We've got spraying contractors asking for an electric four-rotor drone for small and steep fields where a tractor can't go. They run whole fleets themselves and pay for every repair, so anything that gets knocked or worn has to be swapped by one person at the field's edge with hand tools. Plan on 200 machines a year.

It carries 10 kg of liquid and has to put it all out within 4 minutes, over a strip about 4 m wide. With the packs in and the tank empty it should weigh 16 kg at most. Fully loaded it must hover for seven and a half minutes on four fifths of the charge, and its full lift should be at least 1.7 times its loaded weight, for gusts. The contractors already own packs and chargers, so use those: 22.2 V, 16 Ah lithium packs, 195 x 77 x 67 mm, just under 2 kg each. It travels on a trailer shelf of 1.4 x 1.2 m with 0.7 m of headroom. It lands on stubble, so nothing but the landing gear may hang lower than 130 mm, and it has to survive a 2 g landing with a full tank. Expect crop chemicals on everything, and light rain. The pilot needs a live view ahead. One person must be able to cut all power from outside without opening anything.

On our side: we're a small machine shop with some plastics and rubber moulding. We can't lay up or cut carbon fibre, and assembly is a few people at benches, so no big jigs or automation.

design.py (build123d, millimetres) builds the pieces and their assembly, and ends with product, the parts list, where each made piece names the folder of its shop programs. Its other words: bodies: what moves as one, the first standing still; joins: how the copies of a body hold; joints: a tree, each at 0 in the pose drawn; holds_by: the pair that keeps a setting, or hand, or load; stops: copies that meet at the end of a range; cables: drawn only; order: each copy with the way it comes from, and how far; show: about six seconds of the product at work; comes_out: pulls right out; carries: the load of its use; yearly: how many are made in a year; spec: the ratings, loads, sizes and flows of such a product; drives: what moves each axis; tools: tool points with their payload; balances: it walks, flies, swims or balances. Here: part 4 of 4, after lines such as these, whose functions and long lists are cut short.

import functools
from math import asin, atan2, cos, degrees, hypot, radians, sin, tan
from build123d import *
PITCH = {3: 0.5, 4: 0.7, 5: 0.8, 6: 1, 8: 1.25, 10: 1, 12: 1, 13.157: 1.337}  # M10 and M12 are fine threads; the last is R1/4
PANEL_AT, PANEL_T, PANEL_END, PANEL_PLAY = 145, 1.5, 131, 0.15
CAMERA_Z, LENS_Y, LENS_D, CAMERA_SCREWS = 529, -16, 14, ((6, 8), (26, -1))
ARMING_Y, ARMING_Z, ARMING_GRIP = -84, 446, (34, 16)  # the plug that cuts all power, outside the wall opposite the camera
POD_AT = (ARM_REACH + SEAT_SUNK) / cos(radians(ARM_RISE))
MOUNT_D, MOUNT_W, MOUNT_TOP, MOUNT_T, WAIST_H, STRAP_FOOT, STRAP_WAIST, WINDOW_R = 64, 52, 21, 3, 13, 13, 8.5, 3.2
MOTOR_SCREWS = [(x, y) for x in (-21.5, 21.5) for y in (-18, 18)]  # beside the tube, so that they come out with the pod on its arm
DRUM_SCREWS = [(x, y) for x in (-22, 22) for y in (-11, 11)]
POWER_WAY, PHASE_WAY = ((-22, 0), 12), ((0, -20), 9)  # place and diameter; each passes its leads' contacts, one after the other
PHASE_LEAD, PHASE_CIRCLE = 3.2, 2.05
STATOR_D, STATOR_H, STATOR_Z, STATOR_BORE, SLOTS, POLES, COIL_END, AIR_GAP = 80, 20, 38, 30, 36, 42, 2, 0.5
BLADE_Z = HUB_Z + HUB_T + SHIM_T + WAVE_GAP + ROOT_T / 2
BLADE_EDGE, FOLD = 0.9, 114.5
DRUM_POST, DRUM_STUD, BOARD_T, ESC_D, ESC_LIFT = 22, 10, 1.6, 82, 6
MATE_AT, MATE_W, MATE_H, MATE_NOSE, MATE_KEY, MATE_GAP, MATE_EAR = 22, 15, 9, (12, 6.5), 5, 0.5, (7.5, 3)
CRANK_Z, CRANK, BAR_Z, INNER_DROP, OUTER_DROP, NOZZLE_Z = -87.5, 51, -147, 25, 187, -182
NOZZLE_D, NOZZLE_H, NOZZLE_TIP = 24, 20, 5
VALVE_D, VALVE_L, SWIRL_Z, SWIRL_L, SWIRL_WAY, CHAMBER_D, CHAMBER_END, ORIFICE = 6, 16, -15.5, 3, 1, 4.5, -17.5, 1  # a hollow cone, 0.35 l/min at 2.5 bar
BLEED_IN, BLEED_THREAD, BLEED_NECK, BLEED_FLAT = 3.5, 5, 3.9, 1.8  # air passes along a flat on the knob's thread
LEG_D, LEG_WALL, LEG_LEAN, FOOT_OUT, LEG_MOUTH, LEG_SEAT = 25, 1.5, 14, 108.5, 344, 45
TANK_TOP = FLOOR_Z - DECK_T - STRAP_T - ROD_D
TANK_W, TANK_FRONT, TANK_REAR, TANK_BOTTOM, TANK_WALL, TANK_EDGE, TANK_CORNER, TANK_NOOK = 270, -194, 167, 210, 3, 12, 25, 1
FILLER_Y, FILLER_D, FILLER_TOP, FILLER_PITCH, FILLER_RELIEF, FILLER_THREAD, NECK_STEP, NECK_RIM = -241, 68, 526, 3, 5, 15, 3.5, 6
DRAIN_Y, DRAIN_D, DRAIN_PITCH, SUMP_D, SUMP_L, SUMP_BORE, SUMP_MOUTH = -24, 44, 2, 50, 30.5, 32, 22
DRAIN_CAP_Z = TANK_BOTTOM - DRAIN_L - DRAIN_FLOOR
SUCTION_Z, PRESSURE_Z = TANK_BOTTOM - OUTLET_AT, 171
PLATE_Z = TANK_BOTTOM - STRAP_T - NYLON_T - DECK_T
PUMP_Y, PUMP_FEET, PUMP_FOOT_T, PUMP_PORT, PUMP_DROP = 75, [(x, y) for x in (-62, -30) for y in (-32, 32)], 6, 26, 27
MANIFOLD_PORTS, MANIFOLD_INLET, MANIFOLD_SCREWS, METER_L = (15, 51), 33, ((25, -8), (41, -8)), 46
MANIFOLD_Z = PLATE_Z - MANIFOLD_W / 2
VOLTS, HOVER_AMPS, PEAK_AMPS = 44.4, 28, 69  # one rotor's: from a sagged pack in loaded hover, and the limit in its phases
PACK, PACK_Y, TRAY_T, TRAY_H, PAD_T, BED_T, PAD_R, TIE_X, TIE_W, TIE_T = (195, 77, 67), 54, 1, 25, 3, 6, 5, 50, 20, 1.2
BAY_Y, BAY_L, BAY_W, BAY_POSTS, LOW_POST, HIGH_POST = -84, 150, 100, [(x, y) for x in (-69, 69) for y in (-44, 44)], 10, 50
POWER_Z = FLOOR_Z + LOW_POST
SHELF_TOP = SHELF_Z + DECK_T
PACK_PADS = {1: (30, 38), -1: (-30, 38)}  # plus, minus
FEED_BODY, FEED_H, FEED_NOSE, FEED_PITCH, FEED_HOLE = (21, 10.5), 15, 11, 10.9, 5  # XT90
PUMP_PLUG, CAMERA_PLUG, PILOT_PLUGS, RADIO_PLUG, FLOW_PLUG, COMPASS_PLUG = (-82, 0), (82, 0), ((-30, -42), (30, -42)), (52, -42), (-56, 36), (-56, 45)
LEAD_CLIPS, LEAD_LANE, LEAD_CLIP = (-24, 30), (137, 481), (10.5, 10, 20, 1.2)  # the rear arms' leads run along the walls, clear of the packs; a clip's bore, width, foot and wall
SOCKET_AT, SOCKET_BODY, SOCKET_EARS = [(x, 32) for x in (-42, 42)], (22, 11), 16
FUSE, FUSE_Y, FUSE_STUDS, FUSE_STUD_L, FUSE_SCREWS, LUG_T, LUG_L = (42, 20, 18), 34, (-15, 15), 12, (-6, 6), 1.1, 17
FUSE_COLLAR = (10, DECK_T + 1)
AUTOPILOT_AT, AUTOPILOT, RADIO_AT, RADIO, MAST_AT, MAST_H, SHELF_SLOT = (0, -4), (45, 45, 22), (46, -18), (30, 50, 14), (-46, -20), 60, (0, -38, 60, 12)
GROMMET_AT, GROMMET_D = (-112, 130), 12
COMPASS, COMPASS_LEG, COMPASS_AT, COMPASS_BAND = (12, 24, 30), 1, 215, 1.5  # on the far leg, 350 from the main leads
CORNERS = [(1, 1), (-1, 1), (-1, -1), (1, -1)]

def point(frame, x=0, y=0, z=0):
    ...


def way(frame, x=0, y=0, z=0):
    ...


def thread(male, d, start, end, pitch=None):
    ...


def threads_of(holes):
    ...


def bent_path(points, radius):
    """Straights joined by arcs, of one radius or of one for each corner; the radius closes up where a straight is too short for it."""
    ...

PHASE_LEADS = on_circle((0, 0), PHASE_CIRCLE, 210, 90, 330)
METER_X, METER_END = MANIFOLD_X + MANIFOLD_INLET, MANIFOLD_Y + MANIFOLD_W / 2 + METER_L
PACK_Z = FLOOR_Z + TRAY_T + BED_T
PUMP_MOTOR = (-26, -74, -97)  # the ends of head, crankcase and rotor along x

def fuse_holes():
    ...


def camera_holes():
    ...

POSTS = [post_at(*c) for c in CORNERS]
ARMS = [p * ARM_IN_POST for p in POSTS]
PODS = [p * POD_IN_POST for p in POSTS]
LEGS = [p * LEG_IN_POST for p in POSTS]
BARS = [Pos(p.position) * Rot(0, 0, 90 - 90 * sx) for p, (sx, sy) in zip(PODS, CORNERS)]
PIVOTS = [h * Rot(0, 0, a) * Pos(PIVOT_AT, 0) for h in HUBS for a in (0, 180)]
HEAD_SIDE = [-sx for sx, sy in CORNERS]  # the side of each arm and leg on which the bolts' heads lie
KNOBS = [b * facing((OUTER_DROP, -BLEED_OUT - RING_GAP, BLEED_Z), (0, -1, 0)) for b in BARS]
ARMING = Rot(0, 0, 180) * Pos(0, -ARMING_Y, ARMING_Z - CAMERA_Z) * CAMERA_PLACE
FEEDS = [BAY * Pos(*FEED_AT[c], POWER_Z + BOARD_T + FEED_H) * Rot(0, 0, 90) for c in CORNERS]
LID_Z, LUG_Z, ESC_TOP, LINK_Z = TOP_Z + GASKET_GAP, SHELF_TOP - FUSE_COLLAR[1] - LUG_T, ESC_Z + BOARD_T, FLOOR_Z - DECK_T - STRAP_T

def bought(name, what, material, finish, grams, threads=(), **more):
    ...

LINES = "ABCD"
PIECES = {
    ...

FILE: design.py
    **bought("Battery plug", "keyed two-pole anti-spark plug, 7 mm contacts, 150 A, 300 A peak", "PA6", "yellow plastic", 14),
    **bought("Main fuse", "bolt-down fuse 150 A 58 V in a covered holder with two M5 studs", "PBT-GF30 V0", "black plastic", 30,
             [thread(True, 5, (x, 0, -FUSE_COLLAR[1]), (x, 0, -FUSE_STUD_L)) for x in FUSE_STUDS] + threads_of(fuse_holes())),
    **bought("Cable lug", "crimp cable lug M5, 10 mm2, tinned copper", "copper", "tin", 3),
    **bought("Grommet", "rubber grommet for a 12 mm hole, 12 x 8, 2 mm panel", "rubber", "black rubber", 1, flexible=True),
    **bought("Damping pad", "self-adhesive damping foam pad 40 x 40 x 3", "foam", "black foam", 1),
    **bought("Flight controller", "flight controller module with IMU, barometer and two supply inputs, 5 V 2.5 W", "ABS", "#e07820 plastic", 75),
    **bought("Radio link", "2.4 GHz control and data radio module, 5 V 1.5 W, self-adhesive", "ABS", "grey plastic", 30),
    **bought("Satellite receiver", "GNSS receiver module, 5 V 0.5 W", "ABS", "white plastic", 40, [thread(False, 4, (0, 0, 0), (0, 0, 8))]),
    **bought("Compass", "sealed three-axis compass module with a tube clip, 5 V 0.05 W, IP67", "ABS", "black plastic", 12),
    **bought("Camera", "camera module with 5.8 GHz video sender, 12 V 3 W", "ABS", "#10142c plastic", 45, threads_of(camera_holes())),
}


def names(piece, k=0, each=1):
    """The copies of a piece that belong to corner k, if each corner has so many."""
    return [f"{piece}-{k * each + i + 1}" for i in range(each)]


def one(piece, k=0):
    return f"{piece}-{k + 1}"


def of_hand(piece, k):
    return one(f"{piece} {'left' if k % 2 else 'right'}", k // 2)


def blades(k):
    return names("Blade ccw" if k % 2 else "Blade cw", k // 2, 2)


def put(copies, toward=(0, 0, 1), travel=40):
    return {"put": [copies] if isinstance(copies, str) else copies, "from": list(toward), "travel": travel}


def first(copies):
    return {"put": [copies] if isinstance(copies, str) else copies}


def moved(copies, *moves):
    return {**first(copies), "path": [list(m) for m in moves]}


def threaded(copy):
    return {"put": [copy], "in_place": "threaded"}


def group(name, *steps):
    return {"group": name, "steps": list(steps)}


ABOVE, BELOW = (0, 0, 1), (0, 0, -1)
CORNER_RANGE = range(len(CORNERS))


def rotor_body(k):
    single = [one(p, k) for p in ("Motor shaft", "Rotor cap", "Rotor ring", "Magnet ring", "Bearing spacer", "Hub spacer")]
    return single + [n for p in ("Bearing inner ring", "Shaft washer", "Shaft screw", "Hub plate", "Blade pin", "Pin screw", "Blade washer", "Blade shim", "Wave washer") for n in names(p, k, 2)]


def corner_joins(k):
    c, line = lambda piece: one(piece, k), LINES[k]
    epoxy = [("Arm tube", "Arm socket"), ("Arm sleeve", "Arm tube"), ("Arm plug", "Arm tube"), ("Hose eye", "Arm tube"), ("Stator core", "Motor base"), ("Rotor cap", "Rotor ring"), ("Magnet ring", "Rotor ring")]
    joins = [[c(a), c(b), "glue"] for a, b in epoxy]
    joins += [[c(a), c(b), "glue"] for a, b in (("Thermal pad", "Drum cup"), ("Breather", "Drum cup"), ("Clip liner", "Filter clip"))]  # self-adhesive
    joins += [[one("Bearing outer ring", 2 * k), c("Motor base"), "press"], [one("Bearing inner ring", 2 * k + 1), c("Motor shaft"), "press"]]
    joins += [[bush, blade, "overmould"] for bush, blade in zip(names("Blade bush", k, 2), blades(k))]
    joins += [[seal, other, "press"] for piece in ("Check valve", "Nozzle") for seal, other in zip(names("Valve seal", k, 2), names(piece, k, 2))]  # the O-ring's grip
    joins += [[nut, c("Motor mount"), "press"] for nut in names("Drum nut", k, 4)]
    joins += [[c(a), c(b), "press"] for a, b in (("Power sleeve", "Motor mount"), ("Phase sleeve", "Motor mount"), ("Phase seal", "Drum cone"), ("Sleeve dowel", "Arm sleeve"))]
    joins += [[c(socket), c("Controller board"), "solder"] for socket in ("Supply socket", "Phase socket")]
    joins += [[c("Feed socket"), one("Power board"), "solder"], [c("Feed plug"), c("Feed socket"), "press"]]
    joins += [[c(a), c(b), "weld"] for a, b in (("Bleed boss", "Long elbow"), ("Drop pipe", "Inlet head"), ("Drop pipe", "Spray tee"), ("Short elbow", "Spray tee"), ("Long elbow", "Spray tee"))]  # socket fusion, in a fixture
    joins += [[n, c("Motor shaft"), "glue"] for n in names("Shaft screw", k, 2)] + [[a, b, "glue"] for a, b in zip(names("Pin screw", k, 2), names("Blade pin", k, 2))]  # threadlocker
    joins += [[c("Lead clip"), one("Arming panel" if k // 2 else "Camera panel"), "glue"]]  # self-adhesive
    joins += [[c("Lid spacer"), one("Lid"), "glue"], [c("Lid insert"), of_hand("Post", k), "glue"]]
    side = CORNERS[k][0] > 0
    joins += [[of_hand("Leg", k), one("Skid", not side), "weld"], [c("Strap lug"), one("Tank strap", k // 2), "weld"]]  # TIG fillets
    joins += [[c("Clip stud"), one("Tank strap", side), "press"], [c("Plate stud"), one("Tank strap", k // 2), "press"], [c("Line filter"), c("Clip liner"), "press"], [c("Skid cap"), one("Skid", k // 2), "press"]]
    for kind, end in (("Feed", "Manifold"), ("Arm", "Drum")):
        hose_copy = f"{kind} hose {line}-1"
        joins += [[hose_copy, c(f"{end} barb"), "press"], [c(f"{end} clamp"), hose_copy, "crimp"], [hose_copy, c("Line filter"), "clamp"]]
    return joins


RAIL_POSTS = [(0, 3), (1, 2), (0, 1), (2, 3)]
PANELS = ["Camera panel-1", "Arming panel-1", "Side panel-1", "Side panel-2"]
JOINS = [j for k in CORNER_RANGE for j in corner_joins(k)]
JOINS += [[rail, of_hand("Post", k), "glue"] for side, ends in enumerate(RAIL_POSTS) for rail in names("Rail", side, 2) for k in ends]
JOINS += [[one("Floor bead", side), other, "glue"] for side, panel in enumerate(PANELS) for other in (one("Rail", 2 * side), panel, one("Floor"))]
JOINS += [[one("Panel bead", side), other, "glue"] for side, panel in enumerate(PANELS) for other in (one("Rail", 2 * side + 1), panel)]
JOINS += [[clamp, one(f"{line} hose"), "crimp"] for line in ("Suction", "Pressure") for clamp in names(f"{line} clamp", 0, 2)]
JOINS += [[one(a), one(b), "glue"] for a, b in (("Lid gasket", "Lid"), ("Battery pad", "Battery tray"), ("Damping pad", "Shelf"), ("Flight controller", "Damping pad"), ("Radio link", "Shelf"))]
JOINS += [[one(a), one(b), "press"] for a, b in (("Cap vent", "Filler cap"), ("Filler seal", "Filler cap"), ("Suction hose", "Outlet barb"), ("Suction hose", "Pump"), ("Pressure hose", "Pump"), ("Pressure hose", "Flow meter"))]
JOINS += [[one(f"{kind} plug", i), one(f"{kind} socket", i), "press"] for kind, i in (("Battery", 0), ("Battery", 1), ("Arming", 0))]  # each plug is held by its sprung contacts
JOINS += [[nut, one("Pump plate"), "press"] for nut in names("Pump nut", 0, 4)]
JOINS += [[one(fitting), one("Tank"), "weld"] for fitting in ("Filler neck", "Sump")]  # spin-welded; the sump's spindle stops at a set angle
JOINS += [[pad, one("Battery tray"), "glue"] for pad in names("End pad", 0, 2)]
JOINS += [[strap, pack, "tie"] for strap in names("Battery strap", 0, 2) for pack in names("Battery pack", 0, 2)]  # closed by hook and loop
JOINS += [[one("Compass"), of_hand("Leg", COMPASS_LEG), "clamp"]]
# The wetted threads of barbs, gallery plug and flow meter run in plastic and are sealed with PTFE tape
# Every other screw on a metal thread has threadlocker too, but for the lid's screws; these are not listed


def gear_steps(side):
    """One skid with its two legs, welded, coated, and then given its sockets and caps."""
    corners = RAIL_POSTS[side]
    steps = [first(one("Skid", side))] + [put(of_hand("Leg", k), way(LEGS[k], z=1)) for k in corners]
    for k in corners:
        across = way(LEGS[k], y=HEAD_SIDE[k])
        steps += [put("Compass-1", way(LEGS[k], z=1), 200)] * (k == COMPASS_LEG)
        steps += [put(one("Leg socket", k), way(LEGS[k], z=1), 60), put(names("Leg bolt", k, 2), across), put(names("Leg nut", k, 2), -across, 15)]
    steps += [put(cap, (0, s, 0), 70) for cap, s in zip(names("Skid cap", side, 2), (-1, 1))]
    return [group(f"gear {side + 1}", *steps), put(f"@gear {side + 1}", (1 - 2 * side, 0, 0), 80)] + [put(names("Leg screw", k, 2), way(POSTS[k], 1)) for k in corners]


def motor_group(k):
    """The upper bearing is pressed on the shaft and the lower one into the base, so that no press goes through their balls."""
    c, tag = lambda piece: one(piece, k), f" {k + 1}"
    lower, upper = ([one(f"Bearing {ring} ring", 2 * k + i) for ring in ("outer", "inner")] for i in (0, 1))
    rotor = group("rotor" + tag, first(c("Rotor ring")), put(c("Magnet ring"), BELOW), put(c("Rotor cap")), put(c("Motor shaft"), BELOW, 60), put(upper, BELOW), put(c("Bearing spacer"), BELOW))
    return group("motor" + tag, first(c("Motor base")), put(lower, BELOW), put([c("Stator core"), c("Stator winding")]), put(c("Bearing spring")),
                 rotor, put("@rotor" + tag, ABOVE, 60), put(one("Shaft washer", 2 * k), BELOW), put(one("Shaft screw", 2 * k), BELOW))


def spray_group(k):
    """The bar is welded, with its head turned for a left or a right arm, before barb, knob and nozzles go in."""
    c, tag, bar, front = lambda piece: one(piece, k), f" {k + 1}", way(BARS[k], 1), way(BARS[k], y=-1)
    steps = [first(c("Spray tee")), put(c("Long elbow"), bar), put(c("Bleed boss"), front, 20), put(c("Short elbow"), -bar), put(c("Drop pipe")), put(c("Inlet head")), put(c("Drum barb"), way(PODS[k], -1)),
             group("knob" + tag, first(c("Bleed knob")), put(c("Bleed seal"), -front, 20)), put("@knob" + tag, front, 20)]
    for i in (2 * k, 2 * k + 1):
        valve = group(f"valve {i + 1}", first(one("Check valve", i)), put(one("Valve seal", i), BELOW, 15))
        steps += [group(f"nozzle {i + 1}", first(one("Nozzle", i)), put(one("Swirl insert", i)), put(one("Nozzle seal", i)), valve, put(f"@valve {i + 1}")), put(f"@nozzle {i + 1}", BELOW)]
    return group("spray bar" + tag, *steps)


def arm_steps(k):
    """The supply leads, made up with their feed plug, are threaded from the body through the bolted arm, and the motor's leads down through the mount. Each contact then clicks into its loose plug under the cone.
    A motor comes off the same way back: cup, phase plug, four screws."""
    c, tag = lambda piece: one(piece, k), f" {k + 1}"
    along, out, across, sleeve = way(ARMS[k], z=1), way(PODS[k], 1), way(PODS[k], y=HEAD_SIDE[k]), names("Sleeve screw", k, 4)
    mount = group("mount" + tag, first(c("Motor mount")), *[moved(nut, (0, 0, 3), out * x) for nut, (x, y) in zip(names("Drum nut", k, 4), DRUM_SCREWS)])
    motor_screws = [moved(screw, (0, 0, -11), way(PODS[k], x, y)) for screw, (x, y) in zip(names("Motor screw", k, 4), MOTOR_SCREWS)]
    arm = group("arm" + tag, first(c("Arm socket")), group("sleeve" + tag, first(c("Arm sleeve")), put(c("Sleeve dowel"), -along, 15)), put("@sleeve" + tag, along, 60), put(c("Arm tube"), along, 60),
                put(sleeve[::2], way(ARMS[k], y=-1), 20), put(sleeve[1::2], way(ARMS[k], y=1), 20), put(c("Hose eye"), way(ARMS[k], 1), 20), mount, put("@mount" + tag, along, 100),
                put(c("Arm plug"), along, 60), put(names("Mount bolt", k, 2), across, 60), put(names("Mount washer", k, 2), -across, 20), put(names("Mount nut", k, 2), -across, 20),
                motor_group(k), put("@motor" + tag), *motor_screws, put([c("Power sleeve"), c("Phase sleeve")], BELOW, 70))
    cone = group("cone" + tag, first(c("Drum cone")), put(c("Phase seal"), BELOW), put(c("Drum seal"), BELOW, 15))
    board = group("controller" + tag, first(c("Controller board")), put([c("Supply socket"), c("Phase socket")]))
    cup = group("cup" + tag, first(c("Drum cup")), put([c("Thermal pad"), c("Breather")]), board, put("@controller" + tag), put(names("Board screw", k, 2)))
    return [arm, put("@arm" + tag, along, 60), put(names("Arm bolt", k, 2), along, 25), cone, put("@cone" + tag, BELOW), put([c("Supply plug"), c("Phase plug")], BELOW), put(names("Drum post", k, 4), BELOW),
            put(c("Feed plug"), ABOVE, 160), cup, put("@cup" + tag, BELOW, 50), put(names("Drum washer", k, 4), BELOW), put(names("Drum screw", k, 4), BELOW),
            spray_group(k), put("@spray bar" + tag, BELOW), put(names("Head washer", k, 2), BELOW, 15), put(names("Head screw", k, 2), BELOW, 15)]


def hose_steps(kind, end):
    return [step for k, line in enumerate(LINES) for step in (threaded(f"{kind} hose {line}-1"), {"put": [one(f"{end} clamp", k)], "along": f"{kind} hose {line}-1"})]


def propeller_steps(k):
    lower, upper = names("Hub plate", k, 2)
    bushed = [step for bush, blade in zip(names("Blade bush", k, 2), blades(k)) for step in (group(f"bushed {blade}", first(bush), put(blade)), put(f"@bushed {blade}"))]
    propeller = group(f"propeller {k + 1}", first(lower), put(names("Blade pin", k, 2), BELOW), put(names("Blade shim", k, 2)), put(names("Wave washer", k, 2)), *bushed, put(names("Blade washer", k, 2)),
                      put(one("Hub spacer", k)), put(upper), put(names("Pin screw", k, 2)))
    return [propeller, put(f"@propeller {k + 1}"), put(one("Shaft washer", 2 * k + 1)), put(one("Shaft screw", 2 * k + 1))]


def strap_steps(side):
    corners = [k for k in CORNER_RANGE if (CORNERS[k][0] > 0) == side]
    studs = [put(one("Clip stud", k), (0, -CORNERS[k][1], 0), 20) for k in corners]
    strap = group(f"strap {side + 1}", first(one("Tank strap", side)), put(names("Strap lug", side, 2), (0, 1, 0)), put(names("Plate stud", side, 2)), *studs)
    return [strap, put(f"@strap {side + 1}", (2 * side - 1, 0, 0), 80)]


def filter_steps(k):
    out = (0, CORNERS[k][1], 0)
    return [put(one("Filter clip", k), out), put(one("Clip nut", k), out), put(one("Clip liner", k), BELOW, 20), put(one("Line filter", k), BELOW, 60)]


ORDER = [
    first("Post right-1"), put(names("Rail", 0, 2), (0, -1, 0)), put("Post left-2", (0, -1, 0)), put(names("Rail", 1, 4), (-1, 0, 0)),
    group("far side", first("Post left-1"), put(names("Rail", 1, 2), (0, -1, 0)), put("Post right-2", (0, -1, 0))), put("@far side", (-1, 0, 0)),
    put("Floor-1", BELOW), put(names("Hanger link", 0, 4), BELOW), put(names("Floor screw", 0, 4), BELOW), put(names("Lid insert", 0, 4)), put(PANELS, ABOVE, 190),
    {"put": names("Floor bead", 0, 4) + names("Panel bead", 0, 4), "in_place": "poured"},
    *[put(names("Blanking screw", k, 2), way(POSTS[k], 1)) for k in CORNER_RANGE],
    put("Camera-1", (-1, 0, 0)), put("Bezel-1", (1, 0, 0)), put(names("Camera screw", 0, 2), (1, 0, 0)), put("Grommet-1", BELOW),
    put("Battery tray-1", ABOVE, 190), put(names("Tray screw", 0, 2), ABOVE, 190), put(names("Tray nut", 0, 2), BELOW), put(names("Lead clip", 0, 2), (-1, 0, 0)), put(names("Lead clip", 1, 2), (1, 0, 0)),
    # The main leads are soldered on the bench, where both sides of the power board lie open. The stack is screwed together there, and goes in as one on its four studs.
    group("power stack", first("Power board-1"), put(names("Feed socket", 0, 4)), put(names("High post", 0, 4)), put(names("Low post", 0, 4), BELOW),
          group("shelf", first("Shelf-1"), put(names("Battery socket", 0, 2)), put(names("Socket screw", 0, 4), BELOW), put("Main fuse-1"), put(names("Fuse screw", 0, 2), BELOW),
                put(names("Cable lug", 0, 2), BELOW), put(names("Lug nut", 0, 2), BELOW), put("Mast-1"), put("Mast screw-1", BELOW), put("Damping pad-1"), put("Flight controller-1"), put("Radio link-1")),
          put("@shelf"), put(names("Shelf screw", 0, 4))),
    put("@power stack", ABOVE, 190), put(names("Post nut", 0, 4), BELOW),
    group("tank", first("Tank-1"), put("Filler neck-1"), put("Sump-1", BELOW, 60), put("Drain seal-1", BELOW, 15), *strap_steps(0), *strap_steps(1), put(names("Hanger rod", 0, 2), (1, 0, 0), 330),
          put(names("Strap spacer", 0, 2), (0, 1, 0)), put(names("Draw screw", 0, 2), ABOVE, 60), put(names("Draw nut", 0, 2), BELOW, 10), put(names("Plate washer", 0, 4), BELOW),
          group("pump plate", first("Pump plate-1"), put(names("Pump nut", 0, 4)),
                group("manifold", first("Manifold-1"), put("Gallery plug-1", (-1, 0, 0)), put(names("Manifold barb", 0, 2), (0, 1, 0)), put(names("Manifold barb", 1, 2), (0, -1, 0)), put("Flow meter-1", (0, 1, 0))),
                put("@manifold", BELOW), put(names("Plate screw", 0, 2))),
          put("@pump plate", BELOW, 60), put(names("Plate nut", 0, 4), BELOW),
          put("Outlet barb-1", (0, 1, 0)), put("Strainer-1", BELOW, 60), put("Drain cap-1", BELOW),
          group("suction", first("Suction hose-1"), put("Suction clamp-1", (0, -1, 0)), put("Suction clamp-2", (0, 1, 0))), put("@suction", (0, 1, 0)), put(["Pump-1", "Pump rotor-1"], (0, 1, 0)), put(names("Pump screw", 0, 4), BELOW), *[step for k in CORNER_RANGE for step in filter_steps(k)],
          threaded("Pressure hose-1"), {"put": names("Pressure clamp", 0, 2), "along": "Pressure hose-1"}, *hose_steps("Feed", "Manifold")),
    put("@tank", BELOW, 160), put(names("Strap screw", 0, 4) + names("Link screw", 0, 4), ABOVE, 190), *gear_steps(0), *gear_steps(1),
    put("Satellite receiver-1", ABOVE, 70), put("Arming socket-1", (1, 0, 0), 25), put(names("Arming screw", 0, 2), (-1, 0, 0)),
    *[step for k in CORNER_RANGE for step in arm_steps(k)], *hose_steps("Arm", "Drum"),
    put("Battery pad-1", ABOVE, 190), put(names("End pad", 0, 2), ABOVE, 190), put("Battery pack-1", ABOVE, 190), put("Battery pack-2", ABOVE, 190), threaded("Battery strap-1"), threaded("Battery strap-2"), put(names("Battery plug", 0, 2), ABOVE, 130),
    group("lid", first("Lid-1"), put("Lid gasket-1", BELOW), put(names("Lid spacer", 0, 4), BELOW)), put("@lid"), put(names("Lid screw", 0, 4)),
    group("cap", first("Filler cap-1"), put("Cap vent-1"), put("Filler seal-1", BELOW)), put("@cap"),
    *[step for k in CORNER_RANGE for step in propeller_steps(k)],
    put("Arming plug-1", (-1, 0, 0)),
]


def routed(d, colour, corners):
    """A lead that runs straight between the corners and rounds each at three and a half diameters."""
    edges = bent_path(corners, 3.5 * d).order_edges()
    stations = [(edges[0] @ 0, edges[0] % 0)] + [(e @ t, e % t) for e in edges if e.length > 1 for t in ((0.5, 1) if e.geom_type == GeomType.CIRCLE and e.length > 2 * d else (1,))]
    return {"d": d, "finish": colour + " rubber", "through": [["frame", list(p), list(w)] for p, w in stations]}


def on_board(at, above=0):
    return (at[0], BAY_Y + at[1], POWER_Z + BOARD_T + above)


def on_shelf(at, above=0):
    return (at[0], BAY_Y + at[1], SHELF_TOP + above)


def pilot_port(i, out=0):
    """One of the five sockets on the flight controller's side."""
    return on_shelf((AUTOPILOT_AT[0] + 8 * (i - 2), AUTOPILOT_AT[1] - AUTOPILOT[1] / 2 - 1 - out), PAD_T + 12)

def arm_leads(k):
    sx, sy = CORNERS[k]
    arm, pod, drop, (lane, high) = ARMS[k], PODS[k], POWER_WAY[0][0], LEAD_LANE
    leads = []

    def along_wall(x, z, start):
        return [(sx * (lane + x), y, high + z) for y in (start, LEAD_CLIPS[1] + 15)] if sy > 0 else []

    for colour, side in (("red", 1), ("black", -1)):
        plug, y = point(FEEDS[k], side * FEED_PITCH / 2, 0, FEED_H), 2.4 * side * sx
        leads.append(routed(4.5, colour, [plug, (plug.X, plug.Y, high + 1), *along_wall(-2.4 * side, 1, plug.Y), point(arm, -1, y, -44 - 1.3 * side * (sy > 0)), point(arm, -1, y, POD_AT + drop + 1.5), point(pod, drop + 1.5, y, -MOUNT_TOP)]))
    port = (4, 0, 1, 3)[k]
    over = [(sx * 122, -104, 500), *along_wall(0, -3, -74)] if sy > 0 else []
    leads.append(routed(2.5, "white", [pilot_port(port), pilot_port(port, 16 + 6 * (sy < 0)), (sx * 80, BAY_Y - 46 - 6 * (sy < 0), 500 - 4 * (sy < 0)), *over, point(arm, 5, 0, -44), point(arm, 5, 0, POD_AT + drop - 3), point(pod, drop - 2.5, 0, -MOUNT_TOP)]))
    for colour, (x, y) in zip(("blue", "yellow", "orange"), PHASE_LEADS):
        (x0, y0), z = PHASE_WAY[0], -35.5 + y
        run = [(x0 + x, y0 + y, STATOR_Z - COIL_END - 0.5), (x0 + x, y0 + y, z), (4 + x, -x, z), (MATE_AT - MATE_W / 2, -x, z)]
        leads.append(routed(PHASE_LEAD, colour, [point(pod, *p) for p in run]))
    return leads


def main_leads():
    """The packs are in series: plus of the first, arming socket, fuse, minus of the second. The other two poles feed the power board."""
    leads, low = [], SHELF_TOP - 12
    for s, (x, y) in zip((-1, 1), SOCKET_AT):
        pack_y = PACK_Y + s * PACK[1] / 2
        for pole, colour in ((1, "black"), (-1, "red")):
            plug = on_shelf((x + 5 * pole, y), 24)
            leads.append(routed(6, colour, [plug, (*plug[:2], 520), (s * 75 + 5 * pole, pack_y, 520), (s * 75 + 5 * pole, pack_y, PACK_Z + PACK[2])]))
        leads.append(routed(6, "red" if s > 0 else "black", [(x - 5 * s, BAY_Y + y, low), (x - 5 * s, BAY_Y + y, low - 8), on_board(PACK_PADS[s], 8), on_board(PACK_PADS[s])]))
    first_plus, second_minus = ((x + 5 * s, BAY_Y + y, low) for s, (x, y) in zip((-1, 1), SOCKET_AT))
    lugs = [(x, BAY_Y + FUSE_Y - LUG_L, LUG_Z + LUG_T - 3.5) for x in FUSE_STUDS]
    into, out_of = (point(ARMING, x, 0, -18) for x in (-5, 5))
    return leads + [routed(6, "red", [first_plus, (*first_plus[:2], low - 23), (-82, into.Y, ARMING_Z - 9), (-104, into.Y, ARMING_Z), into]),
                    routed(6, "red", [out_of, (-66, out_of.Y, ARMING_Z), (-48, BAY_Y - 28, ARMING_Z + 4), (lugs[0][0], BAY_Y - 28, lugs[0][2]), lugs[0]]),
                    routed(6, "red", [second_minus, (*second_minus[:2], low - 22), (62, BAY_Y - 26, low - 20), (lugs[1][0], BAY_Y - 26, lugs[1][2]), lugs[1]])]


def small_leads():
    (gx, gy), slot_y, pilot_top = GROMMET_AT, BAY_Y + SHELF_SLOT[1] - 2, PAD_T + AUTOPILOT[2]

    def to_grommet(lane, x, y, below, start=-30, high=418):
        return [(lane, start, high), (lane, 80, high), (gx + x, gy + y, high), (gx + x, gy + y, below)]

    def to_lane(plug, lane, high):
        """From a sensor's socket, along the gap between board and tray."""
        return [on_board(plug), on_board(plug, high), (-66, -29, on_board(plug, high)[2]), (lane, -29, on_board(plug, high)[2])]

    def round_tank(x):
        return [(gx + x, TANK_REAR + 8, TANK_TOP + 4), (gx + x, TANK_REAR + 8, 193)]

    def pilot_feed(plug, x):
        return routed(4, "grey", [on_board(plug), (x, slot_y - 1, 450), (x, slot_y, SHELF_TOP + 8), (x, BAY_Y + AUTOPILOT_AT[1] - AUTOPILOT[1] / 2, SHELF_TOP + 22)])

    compass = [point(LEGS[COMPASS_LEG], 1 - LEG_D / 2 - COMPASS[0] / 2, 0, z) for z in (LEG_MOUTH, COMPASS_AT + COMPASS[2] / 2)]
    return [routed(4, "black", [on_board(PUMP_PLUG), on_board(PUMP_PLUG, 24), (-106, BAY_Y + 14, 435), *to_grommet(-106, 1.6, 0, TANK_TOP + 4), *round_tank(1.6), (-50, 132, 175), (-50, PUMP_Y + 24, PLATE_Z - PUMP_DROP)]),
            routed(2.5, "grey", [*to_lane(FLOW_PLUG, -124, 24), *to_grommet(-124, -2, 1.4, TANK_TOP + 4, 10, 422), *round_tank(-2),
                                 (10, 184, 162), (METER_X - 8, 112, 158), (METER_X, METER_END - METER_L / 2, 158), (METER_X, METER_END - METER_L / 2, MANIFOLD_Z - 11)]),
            routed(2.5, "black", [*to_lane(COMPASS_PLUG, -117, 18), *to_grommet(-117, -2, -1.4, TANK_TOP + 6, 10), (-146, 148, TANK_TOP + 6), *compass]),
            *[pilot_feed(plug, x) for plug, x in zip(PILOT_PLUGS, (-20, 20))],
            routed(2.5, "red", [on_board(RADIO_PLUG), on_board(RADIO_PLUG, 18), (12, slot_y + 5, 446), (12, slot_y + 5, SHELF_TOP + 7), (RADIO_AT[0] - RADIO[0] / 2, slot_y + 5, SHELF_TOP + 7)]),
            routed(3, "black", [on_board(CAMERA_PLUG), (*on_board(CAMERA_PLUG)[:2], CAMERA_Z), (100, 0, CAMERA_Z), (PANEL_AT - PANEL_T - 22, 0, CAMERA_Z)]),
            routed(2.5, "black", [on_shelf((-14, -10), pilot_top), on_shelf((-14, -10), pilot_top + 14), on_shelf((MAST_AT[0] + 16, MAST_AT[1]), MAST_H - 12), on_shelf((MAST_AT[0] + 16, MAST_AT[1]), MAST_H)]),
            routed(2.5, "black", [on_shelf((14, -10), pilot_top), on_shelf((14, -10), pilot_top + 12), on_shelf(RADIO_AT, pilot_top + 12), on_shelf(RADIO_AT, RADIO[2])])]


ROTORS = [f"rotor {k + 1}" for k in CORNER_RANGE]
FOLDS = [f"blade {k + 1}{half}" for k in CORNER_RANGE for half in "ab"]
BLEEDS = [f"bleed {k + 1}" for k in CORNER_RANGE]
BLADES = [b for k in CORNER_RANGE for b in blades(k)]


def spun(turns):
    return {name: -360 * turns * sx * sy for name, (sx, sy) in zip(ROTORS, CORNERS)}


product = {
    "name": "Four-rotor crop sprayer",
    "yearly": 200,
    "pieces": PIECES,
    "bodies": {"frame": [], **{name: rotor_body(k) for k, name in enumerate(ROTORS)}, **{name: [BLADES[i], one("Blade bush", i)] for i, name in enumerate(FOLDS)},
               **{name: [one("Bleed knob", k), one("Bleed seal", k)] for k, name in enumerate(BLEEDS)}, "pump rotor": ["Pump rotor-1"], "cap": ["Filler cap-1", "Filler seal-1", "Cap vent-1"], "drain cap": ["Drain cap-1"]},
    "joins": JOINS,
    "joints": [
        *[{"name": name, "type": "hinge", "on": "frame", "moves": name, "at": list(point(pod, z=STATOR_Z)), "axis": [0, 0, 1]} for name, pod in zip(ROTORS, PODS)],
        *[{"name": name, "type": "hinge", "on": ROTORS[i // 2], "moves": name, "at": list(point(PIVOTS[i], z=BLADE_Z)), "axis": [0, 0, 1], "range": [-FOLD, FOLD], "holds_by": [one("Wave washer", i), one("Blade bush", i)]}
          for i, name in enumerate(FOLDS)],
        {"name": "pump", "type": "hinge", "on": "frame", "moves": "pump rotor", "at": [PUMP_MOTOR[1], PUMP_Y, PLATE_Z - PUMP_DROP], "axis": [1, 0, 0]},
        {"name": "cap", "type": "screw", "on": "frame", "moves": "cap", "at": [0, FILLER_Y, FILLER_TOP], "axis": [0, 0, 1], "pitch": FILLER_PITCH, "range": [0, 1800], "comes_out": True},
        {"name": "drain", "type": "screw", "on": "frame", "moves": "drain cap", "at": [0, DRAIN_Y, DRAIN_CAP_Z], "axis": [0, 0, -1], "pitch": DRAIN_PITCH, "range": [0, 2160], "comes_out": True,
         "holds_by": ["Drain seal-1", "Drain cap-1"]},
        *[{"name": name, "type": "screw", "on": "frame", "moves": name, "at": list(knob.position), "axis": list(way(knob, z=1)), "pitch": PITCH[BLEED_THREAD], "range": [0, 2700], "comes_out": True,
           "holds_by": [one("Bleed seal", k), one("Bleed boss", k)]} for k, (name, knob) in enumerate(zip(BLEEDS, KNOBS))],
    ],
    "stops": [{"joint": name, "at": end, "between": [BLADES[i], one("Hub spacer", i // 2)]} for i, name in enumerate(FOLDS) for end in (-FOLD, FOLD)],
    # 150 KV gives 0.064 N m an ampere: 2.4 N m at 38 A and 4.4 N m at the controller's limit of 69 A. Loaded hover takes 2.15 N m; full thrust, 1.9 times the weight, takes 4.1 N m and 38 V at 5300 rpm.
    "drives": [*[{"joint": name, "by": [one("Stator core", k), one("Magnet ring", k)], "rated": 2.4, "peak": 4.4, "speed": 31800, "brake": False} for k, name in enumerate(ROTORS)],
               {"joint": "pump", "by": ["Pump-1", "Pump rotor-1"], "rated": 0.12, "peak": 0.2, "speed": 22800, "brake": False}],
    "tools": [{"on": "Tank-1", "at": [0, -30, 270], "payload_kg": 10}],  # ten litres fill the basin; filled to the brim, 11.8 litres, hover takes 2.3 N m
    "balances": True,
    "carries": [{"on": ["Tank-1"], "newtons": 98}],
    # Main rail: two 6S packs in series through the arming plug and the 150 A fuse, 44.4 V, 100 A in loaded hover, 250 A for seconds; 8 AWG from each pack to its anti-spark plug and from the sockets to fuse and power board.
    # Stop: the red arming plug outside the wall cuts all drives. It goes in last, with the lid shut, and comes out first. The power board's shunts tell the flight controller the charge used and the current, which it eases back below 150 A before the fuse can blow.
    # Rotors: each arm's thin-wall 10 AWG pair (45 A, 90 A peak; 28 A in hover, 69 A at most) plugs into the power board by an XT90 and ends, with the flight controller's signal lead, in the drum's supply plug.
    # The stator's three leads end in its phase plug. Each controller board reads the current of its bridge and the bridge's temperature, limits the phases to 69 A and shuts off on a stall.
    # Pump: 44.4 V, 2 A, behind a 5 A fuse, with its speed signal in the same cable.
    # Five 1 A converters on the power board, each behind a fuse of its own. Two 5 V rails, by two cables, to the flight controller's two inputs: either carries it and the satellite receiver alone, 0.6 A.
    # 5 V, 0.3 A: radio link, which carries the motor stop. 5 V, 0.03 A: flow meter and compass, each behind a resettable fuse; their signals pass the board to the flight controller. 12 V, 0.3 A: camera.
    "cables": [lead for k in CORNER_RANGE for lead in arm_leads(k)] + main_leads() + small_leads(),
    "order": ORDER,
    "show": [{"move": {name: 100 for name in FOLDS}, "seconds": 0.7}, {"move": {name: 0 for name in FOLDS}, "seconds": 0.7}, {"move": spun(1), "seconds": 1.2, "steady": True},
             {"move": {**spun(7), "pump": 3600}, "seconds": 3.4, "steady": True}],
    "spec": {
        "grams": 16000,
        "volts": VOLTS, "watts": 4450, "run_hours": 0.13,  # in hover with a full load, on four fifths of the charge
        "loads": [{"on": one("Motor base", k), "newtons": 133, "way": [0, 0, 1], "at": list(point(pod, z=STATOR_Z))} for k, pod in enumerate(PODS)] + [{"in": "Manifold-1", "bar": 3.5}],
        "flows": [{"of": "water", "bar": 3, "in": [0, DRAIN_Y, SUCTION_Z], "out": list(point(BARS[2], OUTER_DROP, 0, NOZZLE_Z - NOZZLE_H + 0.7)), "bore": ORIFICE}],  # the longest of the eight ways
    },
}
